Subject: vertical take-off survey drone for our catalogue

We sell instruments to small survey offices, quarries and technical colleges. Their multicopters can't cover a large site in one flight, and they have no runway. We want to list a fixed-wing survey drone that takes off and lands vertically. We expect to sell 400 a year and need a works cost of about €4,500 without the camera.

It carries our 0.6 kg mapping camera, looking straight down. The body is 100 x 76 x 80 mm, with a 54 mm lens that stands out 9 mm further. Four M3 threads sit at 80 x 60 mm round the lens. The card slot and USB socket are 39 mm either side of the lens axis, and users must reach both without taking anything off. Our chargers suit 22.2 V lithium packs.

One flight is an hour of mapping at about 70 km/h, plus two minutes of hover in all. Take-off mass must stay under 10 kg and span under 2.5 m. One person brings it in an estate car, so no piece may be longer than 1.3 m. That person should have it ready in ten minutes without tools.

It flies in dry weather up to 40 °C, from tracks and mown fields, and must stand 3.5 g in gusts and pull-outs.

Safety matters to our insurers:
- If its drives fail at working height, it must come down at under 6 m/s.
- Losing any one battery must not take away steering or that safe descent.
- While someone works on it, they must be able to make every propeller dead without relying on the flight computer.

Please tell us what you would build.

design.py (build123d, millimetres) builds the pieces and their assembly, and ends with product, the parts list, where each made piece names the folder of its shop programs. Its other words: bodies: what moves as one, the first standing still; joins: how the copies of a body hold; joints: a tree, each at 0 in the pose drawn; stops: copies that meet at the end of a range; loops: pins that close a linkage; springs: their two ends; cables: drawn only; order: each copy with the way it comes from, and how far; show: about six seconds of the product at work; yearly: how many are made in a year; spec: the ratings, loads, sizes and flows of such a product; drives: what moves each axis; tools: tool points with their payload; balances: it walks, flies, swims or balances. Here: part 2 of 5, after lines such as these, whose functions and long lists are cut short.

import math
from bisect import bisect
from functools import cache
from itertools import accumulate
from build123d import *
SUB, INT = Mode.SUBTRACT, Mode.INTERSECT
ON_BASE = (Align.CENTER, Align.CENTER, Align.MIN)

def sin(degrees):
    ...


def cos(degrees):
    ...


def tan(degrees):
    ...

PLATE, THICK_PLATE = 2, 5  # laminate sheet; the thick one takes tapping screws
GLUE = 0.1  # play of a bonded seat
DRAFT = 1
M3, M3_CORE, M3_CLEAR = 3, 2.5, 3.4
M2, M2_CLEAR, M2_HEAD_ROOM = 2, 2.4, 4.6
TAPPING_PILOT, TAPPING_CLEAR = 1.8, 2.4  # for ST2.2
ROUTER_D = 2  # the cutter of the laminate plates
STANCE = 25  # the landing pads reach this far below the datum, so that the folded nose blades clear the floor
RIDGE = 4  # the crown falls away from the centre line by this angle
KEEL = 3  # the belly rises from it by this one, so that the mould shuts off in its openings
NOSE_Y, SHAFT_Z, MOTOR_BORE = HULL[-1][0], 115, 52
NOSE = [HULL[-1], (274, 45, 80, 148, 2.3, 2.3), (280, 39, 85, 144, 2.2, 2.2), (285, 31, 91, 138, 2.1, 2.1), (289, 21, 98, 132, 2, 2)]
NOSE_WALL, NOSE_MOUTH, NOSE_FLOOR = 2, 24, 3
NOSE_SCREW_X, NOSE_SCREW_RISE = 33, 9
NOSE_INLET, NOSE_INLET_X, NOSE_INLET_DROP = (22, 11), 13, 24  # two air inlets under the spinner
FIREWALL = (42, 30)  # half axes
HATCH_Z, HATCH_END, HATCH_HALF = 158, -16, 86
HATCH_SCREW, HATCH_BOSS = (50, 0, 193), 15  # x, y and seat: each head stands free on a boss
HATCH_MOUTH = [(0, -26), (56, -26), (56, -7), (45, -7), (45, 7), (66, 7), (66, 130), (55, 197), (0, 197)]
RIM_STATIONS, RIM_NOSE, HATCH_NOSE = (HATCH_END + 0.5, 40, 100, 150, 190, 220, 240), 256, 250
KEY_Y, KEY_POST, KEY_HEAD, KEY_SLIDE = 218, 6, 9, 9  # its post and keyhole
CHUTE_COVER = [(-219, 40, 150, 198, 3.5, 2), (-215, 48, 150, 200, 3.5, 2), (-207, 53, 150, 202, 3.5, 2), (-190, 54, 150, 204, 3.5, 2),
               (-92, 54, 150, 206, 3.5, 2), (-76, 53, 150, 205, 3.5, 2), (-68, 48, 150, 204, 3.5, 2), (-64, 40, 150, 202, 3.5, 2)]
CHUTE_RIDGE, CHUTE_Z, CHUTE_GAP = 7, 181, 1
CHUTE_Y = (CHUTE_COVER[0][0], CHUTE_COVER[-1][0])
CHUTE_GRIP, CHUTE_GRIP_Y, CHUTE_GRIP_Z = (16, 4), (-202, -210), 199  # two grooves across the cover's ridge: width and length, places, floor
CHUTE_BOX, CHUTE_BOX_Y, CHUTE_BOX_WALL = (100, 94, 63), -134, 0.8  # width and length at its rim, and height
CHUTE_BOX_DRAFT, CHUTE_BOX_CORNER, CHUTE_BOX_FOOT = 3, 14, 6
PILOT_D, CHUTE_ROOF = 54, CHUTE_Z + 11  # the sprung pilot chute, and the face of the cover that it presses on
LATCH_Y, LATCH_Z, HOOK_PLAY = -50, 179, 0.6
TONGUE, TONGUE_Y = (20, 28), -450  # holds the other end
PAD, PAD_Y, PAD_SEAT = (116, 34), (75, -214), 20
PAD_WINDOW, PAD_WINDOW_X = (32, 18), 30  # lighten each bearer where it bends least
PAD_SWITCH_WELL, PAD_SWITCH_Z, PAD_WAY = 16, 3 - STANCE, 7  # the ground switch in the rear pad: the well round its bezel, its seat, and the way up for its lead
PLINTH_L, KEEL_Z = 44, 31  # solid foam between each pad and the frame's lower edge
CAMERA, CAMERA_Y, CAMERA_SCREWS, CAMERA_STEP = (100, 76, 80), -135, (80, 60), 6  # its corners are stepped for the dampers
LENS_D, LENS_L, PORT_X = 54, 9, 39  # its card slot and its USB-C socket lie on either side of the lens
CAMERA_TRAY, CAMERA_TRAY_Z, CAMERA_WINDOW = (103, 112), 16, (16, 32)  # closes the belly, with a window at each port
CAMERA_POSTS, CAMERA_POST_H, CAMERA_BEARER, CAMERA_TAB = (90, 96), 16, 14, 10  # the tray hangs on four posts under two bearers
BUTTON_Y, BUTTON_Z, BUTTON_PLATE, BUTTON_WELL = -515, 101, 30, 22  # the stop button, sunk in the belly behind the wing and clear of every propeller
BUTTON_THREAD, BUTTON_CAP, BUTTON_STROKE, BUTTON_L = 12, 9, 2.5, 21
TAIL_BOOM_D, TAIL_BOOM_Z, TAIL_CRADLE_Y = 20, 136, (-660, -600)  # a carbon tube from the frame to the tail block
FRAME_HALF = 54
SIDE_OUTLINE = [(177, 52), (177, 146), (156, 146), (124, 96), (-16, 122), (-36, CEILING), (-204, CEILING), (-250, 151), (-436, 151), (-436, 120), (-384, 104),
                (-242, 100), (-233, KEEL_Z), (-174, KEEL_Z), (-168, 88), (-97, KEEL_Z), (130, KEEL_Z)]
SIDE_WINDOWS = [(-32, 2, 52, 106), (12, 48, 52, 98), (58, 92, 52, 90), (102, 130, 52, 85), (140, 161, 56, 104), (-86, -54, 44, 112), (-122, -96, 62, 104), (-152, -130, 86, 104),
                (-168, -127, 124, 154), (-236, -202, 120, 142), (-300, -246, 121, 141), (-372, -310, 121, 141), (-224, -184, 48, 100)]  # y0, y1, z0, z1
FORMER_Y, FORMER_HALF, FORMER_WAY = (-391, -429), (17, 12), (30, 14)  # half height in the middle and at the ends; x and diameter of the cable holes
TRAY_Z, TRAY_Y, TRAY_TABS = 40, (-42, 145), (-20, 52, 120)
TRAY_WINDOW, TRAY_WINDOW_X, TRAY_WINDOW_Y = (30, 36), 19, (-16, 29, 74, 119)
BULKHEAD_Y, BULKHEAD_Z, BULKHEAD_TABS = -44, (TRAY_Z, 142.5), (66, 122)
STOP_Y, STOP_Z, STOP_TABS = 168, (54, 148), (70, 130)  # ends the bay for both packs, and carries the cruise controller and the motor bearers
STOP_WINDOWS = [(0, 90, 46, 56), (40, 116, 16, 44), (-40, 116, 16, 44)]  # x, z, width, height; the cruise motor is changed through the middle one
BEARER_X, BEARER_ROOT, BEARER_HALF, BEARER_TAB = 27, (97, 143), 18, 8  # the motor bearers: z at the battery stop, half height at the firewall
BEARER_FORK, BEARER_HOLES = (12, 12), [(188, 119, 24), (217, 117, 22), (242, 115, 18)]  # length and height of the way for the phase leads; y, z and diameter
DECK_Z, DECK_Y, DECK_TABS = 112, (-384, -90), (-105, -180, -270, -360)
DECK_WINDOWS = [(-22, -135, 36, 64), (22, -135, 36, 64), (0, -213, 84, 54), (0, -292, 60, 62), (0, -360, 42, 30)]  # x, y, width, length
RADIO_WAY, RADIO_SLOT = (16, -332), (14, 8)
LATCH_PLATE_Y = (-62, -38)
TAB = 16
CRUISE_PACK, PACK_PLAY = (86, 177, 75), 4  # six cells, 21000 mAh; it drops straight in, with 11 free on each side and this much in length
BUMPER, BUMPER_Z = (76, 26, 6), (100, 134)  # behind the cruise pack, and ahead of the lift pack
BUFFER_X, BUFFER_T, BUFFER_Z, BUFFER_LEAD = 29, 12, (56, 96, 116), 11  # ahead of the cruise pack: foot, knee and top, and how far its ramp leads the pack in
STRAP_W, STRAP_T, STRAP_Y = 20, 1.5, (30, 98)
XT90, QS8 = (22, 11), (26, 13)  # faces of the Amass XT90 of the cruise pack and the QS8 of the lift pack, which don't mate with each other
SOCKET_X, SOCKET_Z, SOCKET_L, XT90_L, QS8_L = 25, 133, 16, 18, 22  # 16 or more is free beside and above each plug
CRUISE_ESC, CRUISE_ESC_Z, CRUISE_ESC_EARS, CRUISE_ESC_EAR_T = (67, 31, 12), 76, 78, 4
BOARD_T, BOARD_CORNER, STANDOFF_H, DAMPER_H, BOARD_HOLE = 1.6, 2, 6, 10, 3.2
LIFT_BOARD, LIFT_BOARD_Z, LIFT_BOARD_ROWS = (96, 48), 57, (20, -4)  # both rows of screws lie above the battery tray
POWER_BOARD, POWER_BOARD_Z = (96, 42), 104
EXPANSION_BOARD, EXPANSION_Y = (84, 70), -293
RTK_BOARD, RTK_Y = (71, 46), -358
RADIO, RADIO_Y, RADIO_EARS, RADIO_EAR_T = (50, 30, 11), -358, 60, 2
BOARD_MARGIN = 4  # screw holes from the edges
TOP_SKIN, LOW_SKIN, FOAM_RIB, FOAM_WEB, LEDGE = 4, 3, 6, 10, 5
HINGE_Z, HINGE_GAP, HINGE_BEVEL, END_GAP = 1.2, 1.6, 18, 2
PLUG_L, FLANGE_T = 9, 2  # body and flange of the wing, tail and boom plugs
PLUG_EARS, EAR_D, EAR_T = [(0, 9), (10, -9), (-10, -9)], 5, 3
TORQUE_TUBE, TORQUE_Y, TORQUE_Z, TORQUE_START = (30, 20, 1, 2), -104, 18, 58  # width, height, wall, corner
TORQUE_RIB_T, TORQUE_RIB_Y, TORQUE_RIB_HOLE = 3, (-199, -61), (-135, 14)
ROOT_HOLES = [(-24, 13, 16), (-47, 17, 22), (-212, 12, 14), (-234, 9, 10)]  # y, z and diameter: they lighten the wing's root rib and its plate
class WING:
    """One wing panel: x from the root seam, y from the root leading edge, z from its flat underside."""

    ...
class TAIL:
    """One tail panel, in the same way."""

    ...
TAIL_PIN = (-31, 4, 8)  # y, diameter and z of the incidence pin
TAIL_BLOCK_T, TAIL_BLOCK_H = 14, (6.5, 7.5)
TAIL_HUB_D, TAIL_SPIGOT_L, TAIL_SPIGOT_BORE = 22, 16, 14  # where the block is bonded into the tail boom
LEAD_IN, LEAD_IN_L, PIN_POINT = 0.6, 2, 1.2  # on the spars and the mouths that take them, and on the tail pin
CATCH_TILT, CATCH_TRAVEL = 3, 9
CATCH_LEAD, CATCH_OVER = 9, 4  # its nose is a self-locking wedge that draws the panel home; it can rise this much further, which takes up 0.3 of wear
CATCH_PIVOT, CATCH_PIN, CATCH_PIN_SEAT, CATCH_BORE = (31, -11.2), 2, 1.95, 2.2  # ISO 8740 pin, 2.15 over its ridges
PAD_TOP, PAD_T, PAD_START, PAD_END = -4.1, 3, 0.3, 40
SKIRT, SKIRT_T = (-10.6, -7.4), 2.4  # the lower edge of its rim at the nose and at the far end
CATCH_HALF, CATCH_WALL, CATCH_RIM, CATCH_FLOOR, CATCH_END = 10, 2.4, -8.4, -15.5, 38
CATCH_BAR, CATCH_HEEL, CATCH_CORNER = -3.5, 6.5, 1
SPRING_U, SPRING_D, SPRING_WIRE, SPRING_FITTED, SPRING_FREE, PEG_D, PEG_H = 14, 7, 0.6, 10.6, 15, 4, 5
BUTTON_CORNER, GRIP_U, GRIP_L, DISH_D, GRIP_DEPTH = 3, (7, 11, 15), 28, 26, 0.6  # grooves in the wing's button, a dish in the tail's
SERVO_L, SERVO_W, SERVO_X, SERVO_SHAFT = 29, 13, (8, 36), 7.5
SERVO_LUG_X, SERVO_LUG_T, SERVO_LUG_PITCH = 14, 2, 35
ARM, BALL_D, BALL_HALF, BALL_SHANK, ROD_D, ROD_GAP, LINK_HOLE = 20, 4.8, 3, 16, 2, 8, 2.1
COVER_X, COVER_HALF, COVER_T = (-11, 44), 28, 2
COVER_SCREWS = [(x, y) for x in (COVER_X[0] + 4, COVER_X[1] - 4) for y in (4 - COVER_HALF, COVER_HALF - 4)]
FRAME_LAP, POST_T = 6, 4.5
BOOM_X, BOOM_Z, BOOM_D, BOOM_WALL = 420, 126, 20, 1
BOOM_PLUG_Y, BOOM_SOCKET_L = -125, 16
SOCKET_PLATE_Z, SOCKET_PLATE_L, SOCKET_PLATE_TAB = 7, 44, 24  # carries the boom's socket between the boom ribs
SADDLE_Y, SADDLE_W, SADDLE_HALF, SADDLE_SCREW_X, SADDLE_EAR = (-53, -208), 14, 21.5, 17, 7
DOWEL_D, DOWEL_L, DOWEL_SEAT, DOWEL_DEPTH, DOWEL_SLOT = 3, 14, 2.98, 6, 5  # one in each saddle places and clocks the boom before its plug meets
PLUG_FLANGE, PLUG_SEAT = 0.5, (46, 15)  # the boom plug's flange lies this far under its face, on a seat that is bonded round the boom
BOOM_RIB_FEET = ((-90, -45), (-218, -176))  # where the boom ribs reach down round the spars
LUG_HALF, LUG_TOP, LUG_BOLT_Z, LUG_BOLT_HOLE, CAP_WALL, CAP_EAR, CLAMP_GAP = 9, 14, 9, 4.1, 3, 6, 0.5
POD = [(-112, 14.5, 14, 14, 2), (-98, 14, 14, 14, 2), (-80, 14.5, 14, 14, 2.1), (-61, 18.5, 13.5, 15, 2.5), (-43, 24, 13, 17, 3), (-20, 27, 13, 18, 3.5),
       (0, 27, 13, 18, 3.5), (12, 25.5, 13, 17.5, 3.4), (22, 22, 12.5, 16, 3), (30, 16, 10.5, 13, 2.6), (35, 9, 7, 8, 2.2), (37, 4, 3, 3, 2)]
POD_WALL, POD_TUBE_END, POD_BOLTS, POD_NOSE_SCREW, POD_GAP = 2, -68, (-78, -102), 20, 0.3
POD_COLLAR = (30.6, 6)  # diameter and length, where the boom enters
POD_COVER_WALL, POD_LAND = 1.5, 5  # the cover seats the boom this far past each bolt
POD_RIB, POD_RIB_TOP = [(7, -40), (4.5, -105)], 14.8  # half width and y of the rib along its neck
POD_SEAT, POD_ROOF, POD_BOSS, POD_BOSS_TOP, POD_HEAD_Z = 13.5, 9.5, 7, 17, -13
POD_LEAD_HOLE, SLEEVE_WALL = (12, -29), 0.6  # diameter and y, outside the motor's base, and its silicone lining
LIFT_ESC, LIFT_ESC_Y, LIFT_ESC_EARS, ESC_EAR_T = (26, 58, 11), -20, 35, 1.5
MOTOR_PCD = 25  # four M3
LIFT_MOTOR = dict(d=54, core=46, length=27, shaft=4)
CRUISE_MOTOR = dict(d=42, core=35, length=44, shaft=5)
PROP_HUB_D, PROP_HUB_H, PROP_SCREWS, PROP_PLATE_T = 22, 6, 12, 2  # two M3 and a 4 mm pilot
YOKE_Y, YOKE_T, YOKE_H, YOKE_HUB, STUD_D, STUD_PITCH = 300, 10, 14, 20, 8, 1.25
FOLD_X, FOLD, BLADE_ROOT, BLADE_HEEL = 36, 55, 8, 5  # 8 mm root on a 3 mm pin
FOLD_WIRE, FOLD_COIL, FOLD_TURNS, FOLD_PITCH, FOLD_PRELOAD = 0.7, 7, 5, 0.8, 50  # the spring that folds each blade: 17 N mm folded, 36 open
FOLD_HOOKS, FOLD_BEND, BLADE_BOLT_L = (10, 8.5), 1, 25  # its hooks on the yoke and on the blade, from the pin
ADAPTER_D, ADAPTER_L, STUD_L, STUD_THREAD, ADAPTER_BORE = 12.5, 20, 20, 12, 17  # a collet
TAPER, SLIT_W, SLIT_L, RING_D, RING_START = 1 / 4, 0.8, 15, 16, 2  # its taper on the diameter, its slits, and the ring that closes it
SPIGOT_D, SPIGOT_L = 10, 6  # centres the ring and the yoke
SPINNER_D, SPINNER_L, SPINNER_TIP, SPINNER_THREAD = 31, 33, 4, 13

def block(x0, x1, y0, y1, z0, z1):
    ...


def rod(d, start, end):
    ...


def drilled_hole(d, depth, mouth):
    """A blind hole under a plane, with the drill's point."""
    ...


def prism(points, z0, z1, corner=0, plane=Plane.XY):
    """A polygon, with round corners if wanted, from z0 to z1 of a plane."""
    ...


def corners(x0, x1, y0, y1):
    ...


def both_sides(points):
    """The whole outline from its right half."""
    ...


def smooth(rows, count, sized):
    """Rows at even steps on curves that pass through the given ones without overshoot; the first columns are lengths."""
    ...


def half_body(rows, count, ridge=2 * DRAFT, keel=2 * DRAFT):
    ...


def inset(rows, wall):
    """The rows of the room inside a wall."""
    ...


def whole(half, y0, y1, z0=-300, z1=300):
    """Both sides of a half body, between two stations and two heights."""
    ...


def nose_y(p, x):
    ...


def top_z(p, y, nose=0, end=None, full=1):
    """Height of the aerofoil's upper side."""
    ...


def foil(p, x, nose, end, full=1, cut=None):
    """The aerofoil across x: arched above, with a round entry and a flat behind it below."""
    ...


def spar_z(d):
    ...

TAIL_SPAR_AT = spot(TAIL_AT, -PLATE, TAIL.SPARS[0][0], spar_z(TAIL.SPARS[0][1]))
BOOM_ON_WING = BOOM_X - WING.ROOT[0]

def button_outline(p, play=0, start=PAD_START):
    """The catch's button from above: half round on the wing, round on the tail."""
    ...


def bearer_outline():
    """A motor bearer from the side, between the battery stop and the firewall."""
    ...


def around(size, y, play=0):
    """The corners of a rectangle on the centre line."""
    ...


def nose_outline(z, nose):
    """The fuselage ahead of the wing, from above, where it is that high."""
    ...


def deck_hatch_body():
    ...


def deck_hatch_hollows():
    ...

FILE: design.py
def make_deck_hatch():
    below, above = deck_hatch_hollows()
    with BuildPart() as piece:
        add(deck_hatch_body())
        add(below + above, mode=SUB)
    return piece.part


HOOK_Y = (LATCH_Y - ARM - 12, LATCH_Y - ARM - 4, LATCH_Y - ARM + 2.5)  # back, throat and toe
HOOK_TOP, HOOK_EYE = CHUTE_Z + 12, (HOOK_Y[0] + 2, CHUTE_Z - 6)  # the eye takes the cover's lanyard


@cache
def parachute_cover_body():
    return whole(half_body(CHUTE_COVER, 26, CHUTE_RIDGE), CHUTE_Y[0] - 1, CHUTE_Y[1] + 1, CHUTE_Z)


def parachute_cover_hollows():
    below = [prism(corners(-38, 38, CHUTE_Y[0] + 22, HOOK_Y[0] - 12), CHUTE_Z - 3, CHUTE_ROOF, 10), block(-PLATE / 2, PLATE / 2, HOOK_Y[0] - 6, HOOK_Y[2], CHUTE_Z - 3, HOOK_TOP)]
    above = [prism(around(CHUTE_GRIP, y), CHUTE_GRIP_Z, 215, 1.5) for y in CHUTE_GRIP_Y]
    return below, above


def make_parachute_cover():
    below, above = parachute_cover_hollows()
    with BuildPart() as piece:
        add(parachute_cover_body())
        add(below + above, mode=SUB)
    return piece.part


def tub(wall=0, more=0):
    """The outside of the parachute box, or what lies that far inside it; more: how far it runs on above the rim."""
    width, length, height = CHUTE_BOX
    grow = more * tan(CHUTE_BOX_DRAFT) - wall
    with BuildPart() as shape:
        with BuildSketch(Plane.XY.offset(height + more)):
            RectangleRounded(width + 2 * grow, length + 2 * grow, CHUTE_BOX_CORNER + grow)
        extrude(amount=wall - height - more, taper=CHUTE_BOX_DRAFT)
        fillet(shape.edges().group_by(Axis.Z)[0], CHUTE_BOX_FOOT - wall)
    return shape.part


def make_parachute_box():
    """Smooth and widening upward, so that the packed canopy can't spread or catch."""
    with BuildPart() as piece:
        add(tub())
        add(tub(CHUTE_BOX_WALL, 1), mode=SUB)
    return piece.part


def make_landing_pad():
    with BuildPart() as piece:
        with BuildSketch(Plane.XY.offset(PAD_SEAT)):
            RectangleRounded(PAD[0], PAD[1] - 0.4, 9)
        extrude(amount=-PAD_SEAT - STANCE, taper=5)
        fillet(piece.edges().group_by(Axis.Z)[0], 3)
    return piece.part


def make_switch_pad():
    """The rear landing pad, bored for the ground switch and its lead."""
    with BuildPart() as piece:
        add(make_landing_pad())
        add([rod(PAD_SWITCH_WELL, (0, 0, -STANCE - 1), (0, 0, PAD_SWITCH_Z)), rod(BUTTON_THREAD + GLUE, (0, 0, -STANCE), (0, 0, PAD_SEAT + 1))], mode=SUB)
    return piece.part


@cache
def nose_body():
    return whole(half_body(NOSE, 9, RIDGE, KEEL), NOSE_Y - 1, NOSE[-1][0] + 1)


@cache
def nose_room(wall=NOSE_WALL):
    rows = [row for row in inset(smooth(NOSE, 9, 4), wall) if row[0] < NOSE[-1][0] - wall]
    return whole(half_body(rows, 8, RIDGE, KEEL), NOSE_Y - 1, NOSE[-1][0])


NOSE_SCREWS = [(s * NOSE_SCREW_X, NOSE_SCREW_RISE) for s in (1, -1)]  # x and z from the shaft


def nose_inlets(more=0):
    with BuildPart() as inlets:
        with BuildSketch(Plane.XZ.offset(-NOSE_Y - 1)):
            with Locations([(s * NOSE_INLET_X, SHAFT_Z - NOSE_INLET_DROP) for s in (1, -1)]):
                SlotOverall(NOSE_INLET[0] + more, NOSE_INLET[1] + more)
        extrude(amount=-25)
    return inlets.part


def make_nose_cap():
    floor = NOSE_Y + THICK_PLATE
    with BuildPart() as piece:
        with BuildSketch(Plane.ZX.offset(floor)):
            with Locations([(SHAFT_Z + z, x) for x, z in NOSE_SCREWS]):
                Circle(4.2)
        extrude(amount=25, taper=-DRAFT)
        add(nose_body(), mode=INT)
        add(nose_body().cut(nose_room()))
        with BuildSketch(Plane.ZX.offset(floor + NOSE_FLOOR)):
            with Locations([(SHAFT_Z + z, x) for x, z in NOSE_SCREWS]):
                Circle(2.6)
        extrude(amount=25, taper=-DRAFT, mode=SUB)
        add([rod(TAPPING_CLEAR, (x, NOSE_Y, SHAFT_Z + z), (x, floor + 6, SHAFT_Z + z)) for x, z in NOSE_SCREWS], mode=SUB)
        add(rod(NOSE_MOUTH, (0, NOSE_Y, SHAFT_Z), (0, YOKE_Y, SHAFT_Z)), mode=SUB)
        add(nose_inlets(), mode=SUB)
    return piece.part


# ---------------------------------------------------------------- flat plates
def grid(width, length, y=0):
    return [(sx * width / 2, y + sy * length / 2) for sx in (1, -1) for sy in (1, -1)]


def board_holes(size, y=0):
    return grid(size[0] - 2 * BOARD_MARGIN, size[1] - 2 * BOARD_MARGIN, y)


def reliefs(sketch):
    """Where the router's cutter runs into each square inside corner, so that a tab or socket goes home."""
    face, cuts = sketch.face(), []
    for wire in face.wires():
        edges = wire.order_edges()
        for before, after in zip([edges[-1], *edges], edges):
            turn = after % 0 - before % 1
            if turn.length > 1.2 and not face.is_inside(after @ 0 + turn / 20):
                cuts.append(Face(Wire.make_circle(ROUTER_D / 2 + 0.05, Plane(after @ 0 + turn.normalized() * (ROUTER_D / 2 - 0.05)))))
    return cuts


def cross_plate(span, tabs, tab=TAB):
    """A plate between the side plates, with a tab into each at every station."""
    with BuildSketch() as outline:
        Polygon(*corners(-FRAME_HALF, FRAME_HALF, *span), align=None)
        with Locations([(0, y) for y in tabs]):
            Rectangle(2 * (FRAME_HALF + PLATE), tab)
    return outline.sketch


LATCH_PLATE_Z = LATCH_Z - SERVO_LUG_X - SERVO_LUG_T - THICK_PLATE
LATCH_SCREWS = [(SERVO_SHAFT + s * SERVO_LUG_PITCH / 2, LATCH_Y) for s in (1, -1)]
LIFT_HOLES = [(x, LIFT_BOARD_ROWS[y < 0]) for x, y in board_holes(LIFT_BOARD)]
BULKHEAD_HOLES = [(x, LIFT_BOARD_Z + y) for x, y in LIFT_HOLES] + board_holes(POWER_BOARD, POWER_BOARD_Z)
STOP_HOLES = [(s * CRUISE_ESC_EARS / 2, CRUISE_ESC_Z) for s in (1, -1)]
RADIO_HOLES = [(s * RADIO_EARS / 2, RADIO_Y) for s in (1, -1)]
DECK_HOLES = board_holes(EXPANSION_BOARD, EXPANSION_Y) + board_holes(RTK_BOARD, RTK_Y)
RIM_HOLES, CLINCH_HOLE = [(s * HATCH_SCREW[0], HATCH_SCREW[1]) for s in (1, -1)], 4.2
MOTOR_SCREWS = [(MOTOR_PCD / 2 * cos(45 + 90 * k), MOTOR_PCD / 2 * sin(45 + 90 * k)) for k in range(4)]
CAMERA_BEARER_Z, CAMERA_BEARER_Y = CAMERA_TRAY_Z + PLATE + CAMERA_POST_H, [CAMERA_Y + s * CAMERA_POSTS[1] / 2 for s in (1, -1)]
# z of the tabs of a motor bearer: in the battery stop, and from the shaft in the firewall
BEARER_TABS = (BEARER_ROOT[0] + BEARER_TAB, BEARER_ROOT[1] - BEARER_TAB), [s * (BEARER_HALF + BEARER_FORK[1] / 2) / 2 for s in (1, -1)]


def make_side_plate():
    with BuildPart() as piece:
        with BuildSketch() as outline:
            Polygon(*SIDE_OUTLINE, align=None)
            fillet(outline.vertices(), 4)
            for y0, y1, z0, z1 in SIDE_WINDOWS:
                with Locations(((y0 + y1) / 2, (z0 + z1) / 2)):
                    RectangleRounded(y1 - y0, z1 - z0, 5, mode=SUB)
            for y, d, _, _ in WING.SPARS:
                with Locations((y, WING.ROOT[2] + spar_z(d))):
                    Circle((d + 2 + GLUE) / 2, mode=SUB)
            level = [(y, TRAY_Z) for y in TRAY_TABS] + [(y, DECK_Z) for y in DECK_TABS]
            with Locations([(y, z + PLATE / 2) for y, z in level]):
                Rectangle(TAB + 0.2, PLATE + 0.2, mode=SUB)
            with Locations([(y, CAMERA_BEARER_Z + PLATE / 2) for y in CAMERA_BEARER_Y]):
                Rectangle(CAMERA_TAB + 0.2, PLATE + 0.2, mode=SUB)
            with Locations([(LATCH_Y, LATCH_PLATE_Z + THICK_PLATE / 2), *((y, KEEL_Z + THICK_PLATE / 2 - 0.1) for y in PAD_Y)]):
                Rectangle(TAB + 0.2, THICK_PLATE + 0.2, mode=SUB)
            upright = [(BULKHEAD_Y, z) for z in BULKHEAD_TABS] + [(STOP_Y, z) for z in STOP_TABS]
            with Locations([(y + PLATE / 2, z) for y, z in upright]):
                Rectangle(PLATE + 0.2, TAB + 0.2, mode=SUB)
            with Locations([(y + THICK_PLATE / 2, TAIL_BOOM_Z) for y in FORMER_Y]):
                Rectangle(THICK_PLATE + 0.2, TAB + 0.2, mode=SUB)
            add(reliefs(outline.sketch), mode=SUB)
        extrude(amount=PLATE / 2, both=True)
    return piece.part


def make_battery_tray():
    with BuildPart() as piece:
        with BuildSketch() as outline:
            add(cross_plate(TRAY_Y, TRAY_TABS))
            with Locations([(s * FRAME_HALF, y) for s in (1, -1) for y in STRAP_Y]):
                Rectangle(2 * FRAME_HALF - CRUISE_PACK[0], STRAP_W + 2, mode=SUB)
            with Locations([(s * TRAY_WINDOW_X, y) for s in (1, -1) for y in TRAY_WINDOW_Y]):
                RectangleRounded(*TRAY_WINDOW, 8, mode=SUB)
            add(reliefs(outline.sketch), mode=SUB)
        extrude(amount=PLATE / 2, both=True)
    return piece.part


def make_bulkhead():
    with BuildPart() as piece:
        with BuildSketch() as outline:
            add(cross_plate(BULKHEAD_Z, BULKHEAD_TABS))
            for side, (width, height) in ((1, XT90), (-1, QS8)):
                with Locations((side * SOCKET_X, SOCKET_Z)):
                    Rectangle(width + GLUE, height + GLUE, mode=SUB)
            with Locations((0, LIFT_BOARD_Z + 12)):
                RectangleRounded(64, 28, 6, mode=SUB)
            with Locations(BULKHEAD_HOLES):
                Circle(M3_CLEAR / 2, mode=SUB)
            add(reliefs(outline.sketch), mode=SUB)
        extrude(amount=PLATE / 2, both=True)
    return piece.part


def make_battery_stop():
    with BuildPart() as piece:
        with BuildSketch() as outline:
            add(cross_plate(STOP_Z, STOP_TABS))
            for x, z, width, height in STOP_WINDOWS:
                with Locations((x, z)):
                    RectangleRounded(width, height, 6, mode=SUB)
            with Locations([(s * BEARER_X, z) for s in (1, -1) for z in BEARER_TABS[0]]):
                Rectangle(PLATE + 0.2, BEARER_TAB + 0.2, mode=SUB)
            with Locations(STOP_HOLES):
                Circle(M3_CLEAR / 2, mode=SUB)
            add(reliefs(outline.sketch), mode=SUB)
        extrude(amount=PLATE / 2, both=True)
    return piece.part


def make_deck():
    with BuildPart() as piece:
        with BuildSketch() as outline:
            add(cross_plate(DECK_Y, DECK_TABS))
            for x, y, width, length in DECK_WINDOWS:
                with Locations((x, y)):
                    RectangleRounded(width, length, 8, mode=SUB)
            with Locations(RADIO_WAY):
                SlotOverall(*RADIO_SLOT, mode=SUB)
            with Locations(DECK_HOLES):
                Circle(M3_CLEAR / 2, mode=SUB)
            with Locations(RADIO_HOLES):
                Circle(CLINCH_HOLE / 2, mode=SUB)
            add(reliefs(outline.sketch), mode=SUB)
        extrude(amount=PLATE / 2, both=True)
    return piece.part


def make_latch_plate():
    with BuildPart() as piece:
        with BuildSketch() as outline:
            add(cross_plate(LATCH_PLATE_Y, [LATCH_Y]))
            with Locations((SERVO_SHAFT, LATCH_Y)):
                Rectangle(SERVO_L + 0.4, SERVO_W + 0.4, mode=SUB)
            with Locations(LATCH_SCREWS):
                Circle(TAPPING_PILOT / 2, mode=SUB)
            add(reliefs(outline.sketch), mode=SUB)
        extrude(amount=THICK_PLATE / 2, both=True)
    return piece.part


def make_pad_bearer():
    """Lies on the foam over a landing pad, and hands its load to both side plates."""
    with BuildPart() as piece:
        with BuildSketch() as outline:
            add(cross_plate((-PAD[1] / 2, PAD[1] / 2), [0]))
            with Locations([(s * PAD_WINDOW_X, 0) for s in (1, -1)]):
                SlotOverall(*PAD_WINDOW, mode=SUB)
            Circle(PAD_WAY / 2, mode=SUB)
            add(reliefs(outline.sketch), mode=SUB)
        extrude(amount=THICK_PLATE / 2, both=True)
    return piece.part


def make_camera_bearer():
    with BuildPart() as piece:
        with BuildSketch() as outline:
            add(cross_plate((-CAMERA_BEARER / 2, CAMERA_BEARER / 2), [0], CAMERA_TAB))
            with Locations([(s * CAMERA_POSTS[0] / 2, 0) for s in (1, -1)]):
                Circle(M3_CLEAR / 2, mode=SUB)
            add(reliefs(outline.sketch), mode=SUB)
        extrude(amount=PLATE / 2, both=True)
    return piece.part


def make_camera_tray():
    """The camera stands on it; four thumb screws let both down out of the belly."""
    with BuildPart() as piece:
        with BuildSketch():
            RectangleRounded(*CAMERA_TRAY, 6)
            Circle(LENS_D / 2 + 2, mode=SUB)
            with Locations([(s * PORT_X, 0) for s in (1, -1)]):
                RectangleRounded(*CAMERA_WINDOW, 5, mode=SUB)
            with Locations(grid(*CAMERA_SCREWS) + grid(*CAMERA_POSTS)):
                Circle(M3_CLEAR / 2, mode=SUB)
        extrude(amount=PLATE / 2, both=True)
    return piece.part


def make_button_plate():
    with BuildPart() as piece:
        with BuildSketch():
            RectangleRounded(BUTTON_PLATE, BUTTON_PLATE, 2)
            Circle(BUTTON_THREAD / 2 + 0.1, mode=SUB)
        extrude(amount=PLATE / 2, both=True)
    return piece.part


def make_motor_bearer():
    """Two of these place the firewall and tie it to the frame."""
    with BuildPart() as piece:
        with BuildSketch() as outline:
            Polygon(*bearer_outline(), align=None)
            with Locations([(STOP_Y + PLATE, z) for z in BEARER_TABS[0]]):
                Rectangle(2 * PLATE, BEARER_TAB)
            with Locations([(NOSE_Y, SHAFT_Z + z) for z in BEARER_TABS[1]]):
                Rectangle(2 * THICK_PLATE, BEARER_TAB)
            with Locations((NOSE_Y, SHAFT_Z)):
                RectangleRounded(2 * BEARER_FORK[0], BEARER_FORK[1], 3, mode=SUB)
            for y, z, d in BEARER_HOLES:
                with Locations((y, z)):
                    Circle(d / 2, mode=SUB)
            add(reliefs(outline.sketch), mode=SUB)
        extrude(amount=PLATE / 2, both=True)
    return piece.part


def make_boom_former():
    """Two of these hold the tail boom between the side plates."""
    (middle, end), (way_x, way_d) = FORMER_HALF, FORMER_WAY
    with BuildPart() as piece:
        with BuildSketch() as outline:
            Polygon(*both_sides([(middle, -middle), (FRAME_HALF, -end), (FRAME_HALF, end), (middle, middle)]), align=None)
            Rectangle(2 * (FRAME_HALF + PLATE), TAB)
            Circle((TAIL_BOOM_D + GLUE) / 2, mode=SUB)
            with Locations([(s * way_x, 0) for s in (1, -1)]):
                Circle(way_d / 2, mode=SUB)
            add(reliefs(outline.sketch), mode=SUB)
        extrude(amount=THICK_PLATE / 2, both=True)
    return piece.part


def make_hatch_rim():
    with BuildPart() as piece:
        with BuildSketch():
            add(nose_outline(HATCH_Z, RIM_NOSE))
            with BuildSketch(mode=SUB) as mouth:
                Polygon(*both_sides(HATCH_MOUTH), align=None)
                fillet(mouth.vertices(), 5)
            with Locations((0, KEY_Y + KEY_SLIDE / 2)):
                SlotCenterToCenter(KEY_SLIDE, KEY_POST + 0.4, rotation=90, mode=SUB)
            with Locations((0, KEY_Y + KEY_SLIDE)):
                Circle(KEY_HEAD / 2 + 0.5, mode=SUB)
            with Locations(RIM_HOLES):
                Circle(CLINCH_HOLE / 2, mode=SUB)
        extrude(amount=PLATE / 2, both=True)
    return piece.part


def make_firewall():
    with BuildPart() as piece:
        with BuildSketch() as outline:
            Ellipse(*FIREWALL)
            Circle(5, mode=SUB)
            with Locations(MOTOR_SCREWS):
                Circle(M3_CLEAR / 2, mode=SUB)
            with PolarLocations(17, 4):
                SlotOverall(13, 6, rotation=90, mode=SUB)
            with PolarLocations((CRUISE_MOTOR["d"] + MOTOR_BORE) / 4, 4, 45):  # cooling air past the motor's base
                SlotOverall(13, (MOTOR_BORE - CRUISE_MOTOR["d"]) / 2, rotation=90, mode=SUB)
            with Locations(NOSE_SCREWS):
                Circle(TAPPING_PILOT / 2, mode=SUB)
            with Locations([(s * BEARER_X, z) for s in (1, -1) for z in BEARER_TABS[1]]):
                Rectangle(PLATE + 0.2, BEARER_TAB + 0.2, mode=SUB)
            add(reliefs(outline.sketch), mode=SUB)
        extrude(amount=THICK_PLATE / 2, both=True)
    return piece.part


def root_plate(p, on_panel):
    """The panel's root rib, or the plate on the fuselage that it meets."""
    with BuildPart() as piece:
        with BuildSketch() as outline:
            add(Face(Plane.YZ.to_local_coords(foil(p, 0, 0, -p.CHORD, 1, p.ROOT_END))))
            for y, d, _, _ in p.SPARS:
                with Locations((y, spar_z(d))):
                    Circle((d + (GLUE if on_panel else 2 + GLUE if p is WING else 0.3)) / 2, mode=SUB)
            if p is TAIL:
                with Locations((TAIL_PIN[0], TAIL_PIN[2])):
                    Circle((TAIL_PIN[1] + (GLUE if on_panel else 0.2)) / 2, mode=SUB)
            with Locations((p.PLUG_Y, p.PLUG_Z)):
                Rectangle(p.PLUG[0] + GLUE, p.PLUG[1] + GLUE, mode=SUB)
            half, top = (p.BUTTON / 2 + p.BUTTON_PLAY, CATCH_BAR) if on_panel else (CATCH_HALF + GLUE, CATCH_RIM + GLUE)
            with Locations(Pos(p.CATCH_Y, top_z(p, p.CATCH_Y)) * Rot(0, 0, CATCH_TILT)):
                Polygon(*corners(-half, half, CATCH_FLOOR - 2 - (0.4 if on_panel else GLUE), top), align=None, mode=SUB)
            if p is WING:
                for y, z, d in ROOT_HOLES:
                    with Locations((y, z)):
                        Circle(d / 2, mode=SUB)
                for own, d in ((on_panel, M2_CLEAR), (not on_panel, M2_HEAD_ROOM)):
                    with Locations([(p.PLUG_Y + y, p.PLUG_Z + (z if own else -z)) for y, z in PLUG_EARS]):
                        Circle(d / 2, mode=SUB)
                add(reliefs(outline.sketch), mode=SUB)
        extrude(amount=PLATE / 2, both=True)
    return piece.part


def make_wing_rib():
    return root_plate(WING, True)


def make_wing_plate():
    return root_plate(WING, False)


def make_tail_rib():
    return root_plate(TAIL, True)


def make_tail_plate():
    return root_plate(TAIL, False)


RIB_WAY, RIB_WAY_Z = (24, 12), 13  # for the leads through each laminate rib

def rib_roof(front, rear):
    """The top of a laminate rib, under the wing's skin."""
    nose = nose_y(WING, BOOM_ON_WING + LUG_HALF + PLATE)
    return [(y := front + (rear - front) * k / 4, top_z(WING, y, nose) - TOP_SKIN - 0.3) for k in range(5)]


def make_torque_rib():
    """Takes an end of the torque tube, and hands its torque to both spars."""
    (rear, front), (width, height, _, corner) = TORQUE_RIB_Y, TORQUE_TUBE
    roof = rib_roof(front, rear)
    with BuildPart() as piece:
        with BuildSketch():
            with BuildLine():
                Spline(*roof)
                Polyline(roof[-1], (rear, LOW_SKIN), (front, LOW_SKIN), roof[0])
            make_face()
            for y, d, _, _ in WING.SPARS:
                with Locations((y, spar_z(d))):
                    Circle((d + GLUE) / 2, mode=SUB)
                with Locations((y, LOW_SKIN)):
                    Rectangle(0.7 * d, d / 2, mode=SUB)  # the spar lies on the lower skin
            with Locations((TORQUE_Y, TORQUE_Z)):
                RectangleRounded(width + GLUE, height + GLUE, corner, mode=SUB)
            with Locations((WING.PLUG_Y, RIB_WAY_Z)):
                RectangleRounded(*RIB_WAY, 3, mode=SUB)
            with Locations((TORQUE_RIB_HOLE[0], TORQUE_Z)):
                Circle(TORQUE_RIB_HOLE[1] / 2, mode=SUB)
        extrude(amount=TORQUE_RIB_T / 2, both=True)
    return piece.part


def make_boom_rib():
    (front0, front1), (rear0, rear1) = BOOM_RIB_FEET
    roof = rib_roof(front1, rear0)
    with BuildPart() as piece:
        with BuildSketch() as outline:
            with BuildLine():
                Spline(*roof)
                Polyline(roof[-1], (rear0, 0), (rear1, 0), (rear1, LOW_SKIN), (front0, LOW_SKIN), (front0, 0), (front1, 0), roof[0])
            make_face()
            for y, d, _, _ in WING.SPARS:
                with Locations((y, spar_z(d))):
                    Circle((d + GLUE) / 2, mode=SUB)
            with Locations([(y, LUG_BOLT_Z) for y in SADDLE_Y]):
                Circle(LUG_BOLT_HOLE / 2, mode=SUB)
            with Locations((WING.PLUG_Y, RIB_WAY_Z)):
                RectangleRounded(*RIB_WAY, 3, mode=SUB)
            with Locations((BOOM_PLUG_Y, SOCKET_PLATE_Z + PLATE / 2)):
                Rectangle(SOCKET_PLATE_TAB + 0.2, PLATE + 0.2, mode=SUB)
            add(reliefs(outline.sketch), mode=SUB)
        extrude(amount=PLATE / 2, both=True)
    return piece.part


def make_socket_plate():
    """The flange of the boom's socket is bonded under it; its tabs pass through both boom ribs."""
    with BuildPart() as piece:
        with BuildSketch() as outline:
            Rectangle(2 * LUG_HALF, SOCKET_PLATE_L)
            Rectangle(2 * (LUG_HALF + PLATE), SOCKET_PLATE_TAB)
            Rectangle(WING.PLUG[1] + GLUE, WING.PLUG[0] + GLUE, mode=SUB)
            add(reliefs(outline.sketch), mode=SUB)
        extrude(amount=PLATE / 2, both=True)
    return piece.part


def make_servo_frame():
    with BuildPart() as piece:
        with BuildSketch():
            with Locations((sum(COVER_X) / 2, 0)):
                RectangleRounded(COVER_X[1] - COVER_X[0] + 2 * FRAME_LAP, 2 * COVER_HALF, 3)
            with Locations((SERVO_X[1] / 2, 0)):
                RectangleRounded(SERVO_X[1] + 3, 2 * COVER_HALF - 13, 3, mode=SUB)
            with Locations((sum(COVER_X) / 2, 0)):
                RectangleRounded(COVER_X[1] - COVER_X[0], COVER_HALF + 6, 5, mode=SUB)
            with Locations(COVER_SCREWS):
                Circle(TAPPING_PILOT / 2, mode=SUB)
        extrude(amount=THICK_PLATE / 2, both=True)
    return piece.part


def horn(p, blade):
    """A control horn about its hinge: the blade is bonded to the surface, the arm carries the ball."""
    with BuildPart() as piece:
        with BuildSketch():
            Polygon(*blade, (-26, -HINGE_Z), (-3, -p.HORN - 2.6), (3.8, -p.HORN + 1.2), (-HINGE_GAP, -HINGE_Z), align=None)
            with Locations((0, -p.HORN)):
                Circle(4)
                Circle(LINK_HOLE / 2, mode=SUB)
        extrude(amount=PLATE / 2, both=True)
    return piece.part


def make_aileron_horn():
    top = lambda y: (y, round(top_z(WING, WING.HINGE_Y + y, nose_y(WING, WING.FLAP[0]))))
    return horn(WING, [(-HINGE_GAP, HINGE_Z), top(-9), top(-50), (-50, -HINGE_Z)])


def make_tail_horn():
    return horn(TAIL, [(-HINGE_GAP, HINGE_Z), (-3.2, 7 - HINGE_Z), (-26, 7 - HINGE_Z)])


def make_cover_hook():
    back, throat, toe = HOOK_Y
    arm = LATCH_Z - BALL_HALF - PLATE
    with BuildPart() as piece:
        with BuildSketch() as outline:
            Polygon((back - 6, HOOK_TOP), (back - 6, CHUTE_Z), (back, arm - 5), (throat + 3, arm - 5), (toe, arm - 2.4), (toe, arm - HOOK_PLAY), (throat, arm - HOOK_PLAY),
                    (throat, CHUTE_Z - 2), (toe, CHUTE_Z - 2), (toe, HOOK_TOP), align=None)
            fillet([v for v in outline.vertices() if abs(v.X - throat) < 0.01], ROUTER_D / 2 + 0.1)
            with Locations(HOOK_EYE):
                Circle(ROUTER_D / 2, mode=SUB)
        extrude(amount=PLATE / 2, both=True)
    return piece.part


def make_hatch_tongue():
    with BuildPart() as piece:
        with BuildSketch():
            RectangleRounded(*TONGUE, 3)
        extrude(amount=PLATE / 2, both=True)
    return piece.part


def make_battery_bumper():
    with BuildPart() as piece:
        with BuildSketch():
            RectangleRounded(BUMPER[0], BUMPER[1], 6)
        extrude(amount=BUMPER[2] / 2, both=True)
    return piece.part


CRUISE_PACK_Y = BULKHEAD_Y + PLATE + BUMPER[2] + CRUISE_PACK[1] / 2


def make_battery_buffer():
    face, (foot, knee, top) = CRUISE_PACK_Y + CRUISE_PACK[1] / 2 + PACK_PLAY, BUFFER_Z
    with BuildPart() as piece:
        with BuildSketch():
            Polygon((face, foot), (STOP_Y, foot), (STOP_Y, top), (face + BUFFER_LEAD, top), (face, knee), align=None)
        extrude(amount=BUFFER_T / 2, both=True)
    return piece.part


PROP_HOLES = [(s * PROP_SCREWS / 2, 0) for s in (1, -1)]


def make_propeller_plate():
    with BuildPart() as piece:
        with BuildSketch():
            SlotOverall(PROP_HUB_D, 13)
            with Locations(PROP_HOLES):
                Circle(BOARD_HOLE / 2, mode=SUB)
        extrude(amount=PROP_PLATE_T / 2, both=True)
    return piece.part


# ---------------------------------------------------------------- moulded fittings
def pin_hole(d):
    return rod(d, (CATCH_PIVOT[0], -2 * CATCH_HALF, CATCH_PIVOT[1]), (CATCH_PIVOT[0], 2 * CATCH_HALF, CATCH_PIVOT[1]))


def make_catch_housing(drilled=True):
    base, ear, back = CATCH_FLOOR - 2, CATCH_HALF + 4, -PLATE - 2
    with BuildPart() as pocket:
        with BuildSketch(Plane.XY.offset(CATCH_FLOOR)):
            Polygon(*corners(-PLATE, CATCH_END + 3, CATCH_WALL - CATCH_HALF, CATCH_HALF - CATCH_WALL), align=None)
        extrude(amount=10, taper=-DRAFT)
        fillet(pocket.edges(), CATCH_CORNER)
    with BuildPart() as piece:
        with BuildSketch(Plane.XY.offset(base)):
            Polygon((back, -ear), (-PLATE, -ear), (-PLATE, -CATCH_HALF), (CATCH_END, -CATCH_HALF), (CATCH_END, CATCH_HALF), (-PLATE, CATCH_HALF), (-PLATE, ear), (back, ear), align=None)
        extrude(amount=CATCH_RIM - base, taper=0.6 * DRAFT)
        add(pocket.part, mode=SUB)
        over, low = CATCH_RIM + 1, SKIRT[0] - 0.3
        for cut in ([(0, over), (0.1, low), (6.5, low), (12, over)], [(CATCH_PIVOT[0], over), (CATCH_END + 1, CATCH_RIM - 2), (CATCH_END + 1, over)]):  # room for the button's rim
            add(prism(cut, -ear, ear, plane=Plane.XZ), mode=SUB)
        with Locations((SPRING_U, 0, CATCH_FLOOR)):
            Cone(PEG_D / 2, PEG_D / 2 - 0.3, PEG_H, align=ON_BASE)
        if drilled:
            add(pin_hole(CATCH_PIN_SEAT), mode=SUB)
    return piece.part


SKIRT_EDGE = Plane((PAD_START, 0, SKIRT[0]), z_dir=(SKIRT[0] - SKIRT[1], 0, PAD_END - PAD_START))


def catch_nose():
    """The face of the pressed button that, once it has risen, wedges against the lower edge of the rib's bar."""
    back, up = CATCH_PIVOT[0] - PLATE, CATCH_BAR - CATCH_PIVOT[1]
    reach, rise = math.hypot(back, up), math.degrees(math.atan2(up, back)) - CATCH_TRAVEL
    return Plane((CATCH_PIVOT[0] - reach * cos(rise), 0, CATCH_PIVOT[1] + reach * sin(rise)), z_dir=(cos(rise + CATCH_LEAD), 0, -sin(rise + CATCH_LEAD)))


def catch(p, drilled):
    """The button on its pivot cheeks, drawn pressed; its peg stops it there, and its heel when the panel is off."""
    (u, w), under, swing = CATCH_PIVOT, PAD_TOP - PAD_T, CATCH_TRAVEL + CATCH_OVER
    heel = w + (CATCH_FLOOR - w + CATCH_HEEL * sin(swing)) / cos(swing)
    with BuildPart() as piece:
        extrude(Pos(0, 0, SKIRT[0]) * button_outline(p), amount=PAD_TOP - SKIRT[0], taper=DRAFT)
        with BuildSketch(Plane.XY.offset(SKIRT[0])):
            add(button_outline(p))
            offset(amount=-SKIRT_T)
        extrude(amount=under - SKIRT[0], taper=2 * DRAFT, mode=SUB)
        split(bisect_by=SKIRT_EDGE)
        split(bisect_by=catch_nose())
        with BuildSketch(Plane.XY.offset(PAD_TOP)):
            if p is WING:
                with Locations([(grip, 0) for grip in GRIP_U]):
                    SlotOverall(GRIP_L, 1.4, rotation=90)
            else:
                with Locations((PAD_END - p.BUTTON / 2, 0)):
                    Circle(DISH_D / 2)
        extrude(amount=-GRIP_DEPTH, taper=20, mode=SUB)
        with BuildSketch(Plane.XY.offset(under)):
            with Locations([(u + (CATCH_HEEL - 4) / 2, s * 6) for s in (1, -1)]):
                Rectangle(CATCH_HEEL + 4, 2.4)
        extrude(amount=heel - under, taper=DRAFT)
        soles = piece.edges().filter_by(Axis.X).group_by(Axis.Z)[0].sort_by(Axis.Y)
        chamfer([soles[0], soles[-1]], 0.6 * CATCH_CORNER)  # clears the housing's round corners
        with Locations((SPRING_U, 0, CATCH_FLOOR + PEG_H)):
            Cone(PEG_D / 2 - 0.4, PEG_D / 2 - 0.2, under - CATCH_FLOOR - PEG_H, align=ON_BASE)
        if drilled:
            add(pin_hole(CATCH_BORE), mode=SUB)
    return piece.part


def make_wing_catch(drilled=True):
    return catch(WING, drilled)


def make_tail_catch(drilled=True):
    return catch(TAIL, drilled)


def make_catch_spring():
    with BuildPart() as piece:
        Cylinder(SPRING_D / 2, SPRING_FITTED, align=ON_BASE)
        Cylinder(SPRING_D / 2 - SPRING_WIRE, SPRING_FITTED, align=ON_BASE, mode=SUB)
    return piece.part


BOOM_DROP = WING.ROOT[2] - BOOM_Z
PLUG_SEAT_Z = BOOM_DROP - PLUG_FLANGE - FLANGE_T


def make_plug_seat():
    """About the boom's axis: bonded round the boom's slot, it takes the plug's flange on its flat top."""
    with BuildPart() as piece:
        with BuildSketch(Plane.XY.offset(PLUG_SEAT_Z)):
            RectangleRounded(PLUG_SEAT[1], PLUG_SEAT[0], 2)
        extrude(amount=-BOOM_D / 2, taper=DRAFT)
        with BuildSketch(Plane.XY.offset(PLUG_SEAT_Z)):
            Rectangle(WING.PLUG[1] + GLUE, WING.PLUG[0] + GLUE)
        extrude(amount=-BOOM_D / 2, taper=-DRAFT, mode=SUB)
        add(rod(BOOM_D + GLUE, (0, -PLUG_SEAT[0], 0), (0, PLUG_SEAT[0], 0)), mode=SUB)
    return piece.part


POST_X = SERVO_LUG_X + SERVO_LUG_T
LUG_HOLES = [s * SERVO_LUG_PITCH / 2 for s in (1, -1)]


def make_servo_cover(drilled=True):
    """The servo lies on the cover's inner face, z = 0, and is screwed to its two posts."""
    with BuildPart() as piece:
        with BuildSketch():
            with Locations((sum(COVER_X) / 2, 0)):
                RectangleRounded(COVER_X[1] - COVER_X[0], 2 * COVER_HALF, 3)
            with Locations((BALL_HALF + PLATE / 2, 0)):
                RectangleRounded(4.4, 42, 1.5, mode=SUB)
            with Locations(COVER_SCREWS):
                Circle(TAPPING_CLEAR / 2, mode=SUB)
        extrude(amount=-COVER_T)
        with BuildSketch():
            with Locations([(POST_X + POST_T / 2 - 0.03, y) for y in LUG_HOLES]):
                Rectangle(POST_T, 5.4)
        extrude(amount=SERVO_W - 3, taper=0.6 * DRAFT)
        if drilled:
            add([rod(TAPPING_PILOT, (POST_X - 1, y, SERVO_W / 2), (POST_X + 6, y, SERVO_W / 2)) for y in LUG_HOLES], mode=SUB)
    return piece.part


SERVO_RISE = LOW_SKIN + SERVO_W / 2 - HINGE_Z  # of its shaft over the hinge


def link_rise(p):
    """Of the servo's ball over the horn's."""
    return SERVO_RISE - ARM + p.HORN


def servo_angle(p, throw):
    """The turn of the servo that gives the surface this throw."""
    back, down, link = p.LINK - p.HORN * sin(throw), SERVO_RISE + p.HORN * cos(throw), math.hypot(p.LINK, link_rise(p))
    span = math.hypot(back, down)
    return round(math.degrees(math.acos((ARM ** 2 + span ** 2 - link ** 2) / (2 * ARM * span)) - math.atan2(back, down)))


def pushrod_length(p):
    return round(2 * math.hypot(p.LINK, link_rise(p))) / 2 - 2 * ROD_GAP


def pushrod(p):  # M2 at both ends
    with BuildPart() as piece:
        Cylinder(ROD_D / 2, pushrod_length(p), align=ON_BASE)
    return piece.part


def make_aileron_pushrod():
    return pushrod(WING)


def make_tail_pushrod():
    return pushrod(TAIL)


# ---------------------------------------------------------------- motor pods
POD_ESC_HOLES = [(s * LIFT_ESC_EARS / 2, LIFT_ESC_Y) for s in (1, -1)]
POD_TAPPED, POD_ROOM = 8.5, (POD_TUBE_END + 0.2, 31.6)
POD_WAIST = (POD_BOLTS[1] + POD_LAND, POD_BOLTS[0] - POD_LAND)  # between the bolts the cover's neck is cored out to the wall


@cache
def pod_half(side, wall=0, start=POD_TUBE_END):
    """The pod above (1) or below (-1) the boom's axis, or the room inside it from a station on."""
    rows = smooth([(y, up if side > 0 else down, -half, half, n, n) for y, half, up, down, n in POD], 30, 4)
    if wall:
        rows = [row for row in inset(rows, wall) if start - 3 <= row[0] <= POD[-1][0] - wall - 1]
    return Rot(0, -90 * side, 0) * half_body(rows, 24)


def post(d, x, y, z0, z1):
    """A boss that is d across at z0 and widens toward z1."""
    return Solid.make_cone(d / 2, d / 2 + abs(z1 - z0) * tan(1.5 * DRAFT), abs(z1 - z0), Plane((x, y, z0), z_dir=(0, 0, z1 - z0)))


def pod_trim(side, start, y0=POD[0][0] + 0.2, y1=POD[-1][0] - 0.2):
    """What a half shell or its room keeps: from the parting on, with draft on its ends."""
    lean = (25 - start) * tan(2.5 * DRAFT)
    return prism([(y0, side * start), (y1, side * start), (y1 - lean, side * 25), (y0 + lean, side * 25)], -40, 40, plane=Plane.YZ)


def tube_seat():
    return rod(BOOM_D, (0, POD[0][0] - 1, 0), (0, POD_TUBE_END + 8, 0))


def pod_collar():
    return rod(POD_COLLAR[0], (0, POD[0][0], 0), (0, POD[0][0] + POD_COLLAR[1], 0))


def make_motor_mount(drilled=True):
    with BuildPart() as room:
        add(pod_half(1, POD_WALL))
        add(pod_trim(1, -2, *POD_ROOM), mode=INT)
        add([post(POD_BOSS, x, y, -4, 14) for x, y in [*POD_ESC_HOLES, (0, POD_NOSE_SCREW)]] + [post(34, 0, 0, POD_ROOF, 14)], mode=SUB)
    with BuildPart() as piece:
        add([pod_half(1), pod_collar()])
        with BuildSketch(Plane.XY.offset(POD_RIB_TOP)) as rib:
            Polygon(*both_sides(POD_RIB)[::-1], align=None)
            fillet(rib.vertices(), 3)
        extrude(amount=-4, taper=-10)
        add([post(LIFT_MOTOR["d"] - 9, 0, 0, POD_SEAT, 2), *(post(POD_BOSS + 1, 0, y, POD_BOSS_TOP, 2) for y in POD_BOLTS)])
        add(pod_trim(1, 0), mode=INT)
        add([room.part, tube_seat()], mode=SUB)
        if drilled:
            add([rod(M3_CLEAR, (x, y, POD_ROOF - 1), (x, y, POD_SEAT)) for x, y in MOTOR_SCREWS], mode=SUB)
            add(rod(POD_LEAD_HOLE[0], (0, POD_LEAD_HOLE[1], POD_ROOF - 1), (0, POD_LEAD_HOLE[1], POD_SEAT + 1)), mode=SUB)
            add([rod(M3, (0, y, 0), (0, y, POD_BOSS_TOP)) for y in POD_BOLTS], mode=SUB)
            add([rod(M3, (x, y, 0), (x, y, POD_TAPPED)) for x, y in [*POD_ESC_HOLES, (0, POD_NOSE_SCREW)]], mode=SUB)
    return piece.part


def make_pod_cover():
    with BuildPart() as room:
        add(pod_half(-1, POD_COVER_WALL, POD_BOLTS[1]))
        add(Compound([pod_trim(-1, -2, *span) for span in (POD_WAIST, POD_ROOM)]), mode=INT)
        add(post(POD_BOSS + 2, 0, POD_NOSE_SCREW, 4, -20), mode=SUB)
    with BuildPart() as piece:
        add([pod_half(-1), pod_collar()])
        add(pod_trim(-1, POD_GAP), mode=INT)
        add([room.part, tube_seat()], mode=SUB)
        add(post(POD_BOSS, 0, POD_NOSE_SCREW, 0, -1))
        for y in (*POD_BOLTS, POD_NOSE_SCREW):
            add([post(M3_CLEAR - 0.2, 0, y, POD_HEAD_Z, 1), post(6.2, 0, y, POD_HEAD_Z, -20)], mode=SUB)
    return piece.part


# ---------------------------------------------------------------- machined aluminium
CUTTER_R = 2.6  # inside corners


def make_saddle():
    """About the boom's axis, which is z; y is up."""
    right = [(SADDLE_HALF, CLAMP_GAP), (SADDLE_HALF, SADDLE_EAR), (BOOM_D / 2 + 3, SADDLE_EAR), (LUG_HALF, BOOM_DROP - 1.5), (LUG_HALF, BOOM_DROP + LUG_TOP)]
    with BuildPart() as piece:
        with BuildSketch() as outline:
            Polygon(*both_sides(right), align=None)
            fillet([v for v in outline.vertices() if v.Y > CLAMP_GAP + 1], CUTTER_R)
            Circle(BOOM_D / 2, mode=SUB)
        extrude(amount=SADDLE_W / 2, both=True)
        add(rod(LUG_BOLT_HOLE, (-LUG_HALF, BOOM_DROP + LUG_BOLT_Z, 0), (LUG_HALF, BOOM_DROP + LUG_BOLT_Z, 0)), mode=SUB)
        add([rod(M3, (s * SADDLE_SCREW_X, 0, 0), (s * SADDLE_SCREW_X, BOOM_DROP, 0)) for s in (1, -1)], mode=SUB)
        add(drilled_hole(DOWEL_SEAT, BOOM_D / 2 + DOWEL_DEPTH + 1, Plane.XZ), mode=SUB)
    return piece.part


def make_saddle_cap():
    with BuildPart() as piece:
        with BuildSketch() as outline:
            Circle(BOOM_D / 2 + CAP_WALL)
            Rectangle(2 * SADDLE_HALF, 2 * CAP_EAR)
            fillet([v for v in outline.vertices() if abs(v.Y + CAP_EAR) < 0.01 and abs(v.X) < SADDLE_SCREW_X], CUTTER_R)
            fillet([v for v in outline.vertices() if v.Y < 0 and abs(v.X) > SADDLE_SCREW_X], 1)
            Polygon(*corners(-30, 30, -CLAMP_GAP, 20), align=None, mode=SUB)
            Circle(BOOM_D / 2, mode=SUB)
        extrude(amount=SADDLE_W / 2, both=True)
        add([rod(M3_CLEAR, (s * SADDLE_SCREW_X, 0, 0), (s * SADDLE_SCREW_X, -CAP_EAR, 0)) for s in (1, -1)], mode=SUB)
    return piece.part


TAIL_BLOCK_LEG = TAIL_SPAR_AT.X / cos(TAIL.DIHEDRAL)
TAIL_BLOCK_BORE, TAIL_BLOCK_DEPTH = TAIL.SPARS[0][1] + 0.1, TAIL_BLOCK_LEG + 0.5
TAIL_BLOCK_Z = TAIL_SPAR_AT.Z - TAIL_SPAR_AT.X * tan(TAIL.DIHEDRAL)
TAIL_HUB_AT, TAIL_SPIGOT_D = (0, TAIL_BOOM_Z - TAIL_BLOCK_Z), TAIL_BOOM_D - 2 - GLUE


def tail_block_point(along, up):
    a = TAIL.DIHEDRAL
    return along * cos(a) - up * sin(a), along * sin(a) + up * cos(a)


def make_tail_block():
    """The V that takes both tail spars, about the point where their axes meet; its spigot, toward -z, is bonded into the tail boom."""
    below, above = TAIL_BLOCK_H
    right = [tail_block_point(TAIL_BLOCK_LEG, -below), tail_block_point(TAIL_BLOCK_LEG, above)]
    end = Plane((*TAIL_HUB_AT, -TAIL_BLOCK_T / 2 - TAIL_SPIGOT_L), z_dir=(0, 0, -1))
    with BuildPart() as piece:
        with BuildSketch() as outline:
            Polygon((0, -below / cos(TAIL.DIHEDRAL)), *right, (0, above / cos(TAIL.DIHEDRAL)), *[(-x, y) for x, y in right[::-1]], align=None)
            with Locations(TAIL_HUB_AT):
                Circle(TAIL_HUB_D / 2)
            fillet([v for v in outline.vertices() if abs(math.dist((v.X, v.Y), TAIL_HUB_AT) - TAIL_HUB_D / 2) < 0.01], CUTTER_R)
        extrude(amount=TAIL_BLOCK_T / 2, both=True)
        with BuildSketch(end):
            Circle(TAIL_SPIGOT_D / 2)
        extrude(amount=-TAIL_SPIGOT_L)
        chamfer(piece.edges().sort_by(Axis.Z)[0], LEAD_IN)
        add(drilled_hole(TAIL_SPIGOT_BORE, TAIL_SPIGOT_L - 5, end), mode=SUB)
        for s in (1, -1):
            mouth = Plane(at := Vector(s * cos(TAIL.DIHEDRAL), sin(TAIL.DIHEDRAL)) * TAIL_BLOCK_LEG, x_dir=(0, 0, 1), z_dir=at)
            add(drilled_hole(TAIL_BLOCK_BORE, TAIL_BLOCK_DEPTH, mouth), mode=SUB)
            add(Solid.make_cone(TAIL_BLOCK_BORE / 2 - 1, TAIL_BLOCK_BORE / 2 + LEAD_IN, 1 + LEAD_IN, mouth.offset(-1 - LEAD_IN)), mode=SUB)
    return piece.part


YOKE_HALF, YOKE_FLOOR, YOKE_SLOT, BLADE_PIN_HOLE = FOLD_X + 5, FOLD_X - BLADE_HEEL, BLADE_ROOT + 0.2, 3.1


def make_yoke():
    with BuildPart() as piece:
        with BuildSketch() as outline:
            Circle(YOKE_HUB / 2)
            Rectangle(2 * YOKE_HALF, YOKE_H)
            fillet([v for v in outline.vertices() if abs(abs(v.Y) - YOKE_H / 2) < 0.01 and abs(v.X) < YOKE_HUB], 2 * CUTTER_R)
            fillet([v for v in outline.vertices() if abs(v.X) > FOLD_X], 1)
            Circle(SPIGOT_D / 2, mode=SUB)
        extrude(amount=YOKE_T / 2, both=True)
        with Locations([(s * (YOKE_FLOOR + 10), 0) for s in (1, -1)]):
            Box(20, YOKE_SLOT, YOKE_T, mode=SUB)
        add([rod(BLADE_PIN_HOLE, (s * FOLD_X, -YOKE_H, 0), (s * FOLD_X, YOKE_H, 0)) for s in (1, -1)], mode=SUB)
    return piece.part


CHAMFER, SPIGOT_PLAY = 0.5, 0.04


def taper_z(d):
    """Where the collet's taper has this diameter."""
    return (ADAPTER_D - d) / TAPER


def make_propeller_adapter():
    """A collet with four jaws: the spinner draws it into its ring, and it grips the motor's shaft."""
    spigot, stud, step, end = (SPIGOT_D - SPIGOT_PLAY) / 2, STUD_D / 2, ADAPTER_L + SPIGOT_L, ADAPTER_L + STUD_L
    bore = CRUISE_MOTOR["shaft"] / 2
    with BuildPart() as piece:
        with BuildSketch(Plane.XZ):
            Polygon((0, ADAPTER_BORE), (bore, ADAPTER_BORE), (bore, CHAMFER), (bore + CHAMFER, 0), (ADAPTER_D / 2, 0), (spigot, taper_z(2 * spigot)), (spigot, step - CHAMFER),
                    (spigot - CHAMFER, step), (stud, step), (stud, end - 1), (stud - 1, end), (0, end), align=None)
        revolve(axis=Axis.Z)
        for turn in (0, 90):
            Box(2 * ADAPTER_D, SLIT_W, SLIT_L, rotation=(0, 0, turn), align=ON_BASE, mode=SUB)
    return piece.part


RING_MOUTH = ADAPTER_D - TAPER * RING_START


def make_collet_ring():
    """Drawn where it sits on the collet; the yoke bears on its far end."""
    r, bore = RING_D / 2, SPIGOT_D / 2
    with BuildPart() as piece:
        with BuildSketch(Plane.XZ):
            Polygon((RING_MOUTH / 2, RING_START), (r - CHAMFER, RING_START), (r, RING_START + CHAMFER), (r, ADAPTER_L), (bore, ADAPTER_L), (bore, taper_z(SPIGOT_D)), align=None)
        revolve(axis=Axis.Z)
    return piece.part


BLADE_FRONT = ((0, 4.4), (10, 3.6))  # the face of the blade's root that the spring presses on
FOLD_COIL_Z = YOKE_H / 2 + 0.8


def fold_spring_path():
    """About the blade's pin: the tip of each hook, the point at which each leg meets the coil, and the angle wound between them."""
    (_, root), (length, neck) = BLADE_FRONT
    on_yoke = Vector(-FOLD_HOOKS[0], (YOKE_T + FOLD_WIRE) / 2)
    on_blade = Vector(FOLD_HOOKS[1], root + (neck - root) * FOLD_HOOKS[1] / length + FOLD_WIRE / 2).rotate(Axis.Z, -FOLD)
    start, end = (math.degrees(math.atan2(hook.Y, hook.X) + s * math.acos(FOLD_COIL / 2 / hook.length)) % 360 for hook, s in ((on_yoke, 1), (on_blade, -1)))
    wound = 360 * FOLD_TURNS + end - start
    meets = [Vector(FOLD_COIL / 2 * cos(a), FOLD_COIL / 2 * sin(a), FOLD_COIL_Z + FOLD_PITCH * run / 360) for a, run in ((start, 0), (end, wound))]
    return [on_yoke, on_blade], meets, wound


def make_fold_spring():
    """A torsion spring whose hooks press on the front of the yoke and of the blade; its coils are drawn as a ring."""
    tips, meets, _ = fold_spring_path()
    with BuildPart() as piece:
        with BuildSketch(Plane.XY.offset(meets[0].Z - FOLD_PITCH / 2)):
            Circle((FOLD_COIL + FOLD_PITCH) / 2)
            Circle((FOLD_COIL - FOLD_PITCH) / 2, mode=SUB)
        extrude(amount=meets[1].Z - meets[0].Z + FOLD_PITCH)
        for tip, meet in zip(tips, meets):
            with BuildLine() as leg:
                FilletPolyline(tip, (tip.X, tip.Y, meet.Z), meet, radius=FOLD_BEND)
            with BuildSketch(Plane(tip)):
                Circle(FOLD_WIRE / 2)
            sweep(path=leg.line)
    return piece.part


SPINNER_LAND = 3
SPINNER_ARC = ((SPINNER_D / 2) ** 2 + (SPINNER_L - SPINNER_TIP - SPINNER_LAND) ** 2 - SPINNER_TIP ** 2) / (SPINNER_D - 2 * SPINNER_TIP)
SPINNER_SLOPE = math.degrees(math.asin((SPINNER_L - SPINNER_TIP - SPINNER_LAND) / (SPINNER_ARC - SPINNER_TIP)))
SPINNER_BLEND = (SPINNER_TIP * cos(SPINNER_SLOPE), SPINNER_L - SPINNER_TIP + SPINNER_TIP * sin(SPINNER_SLOPE))
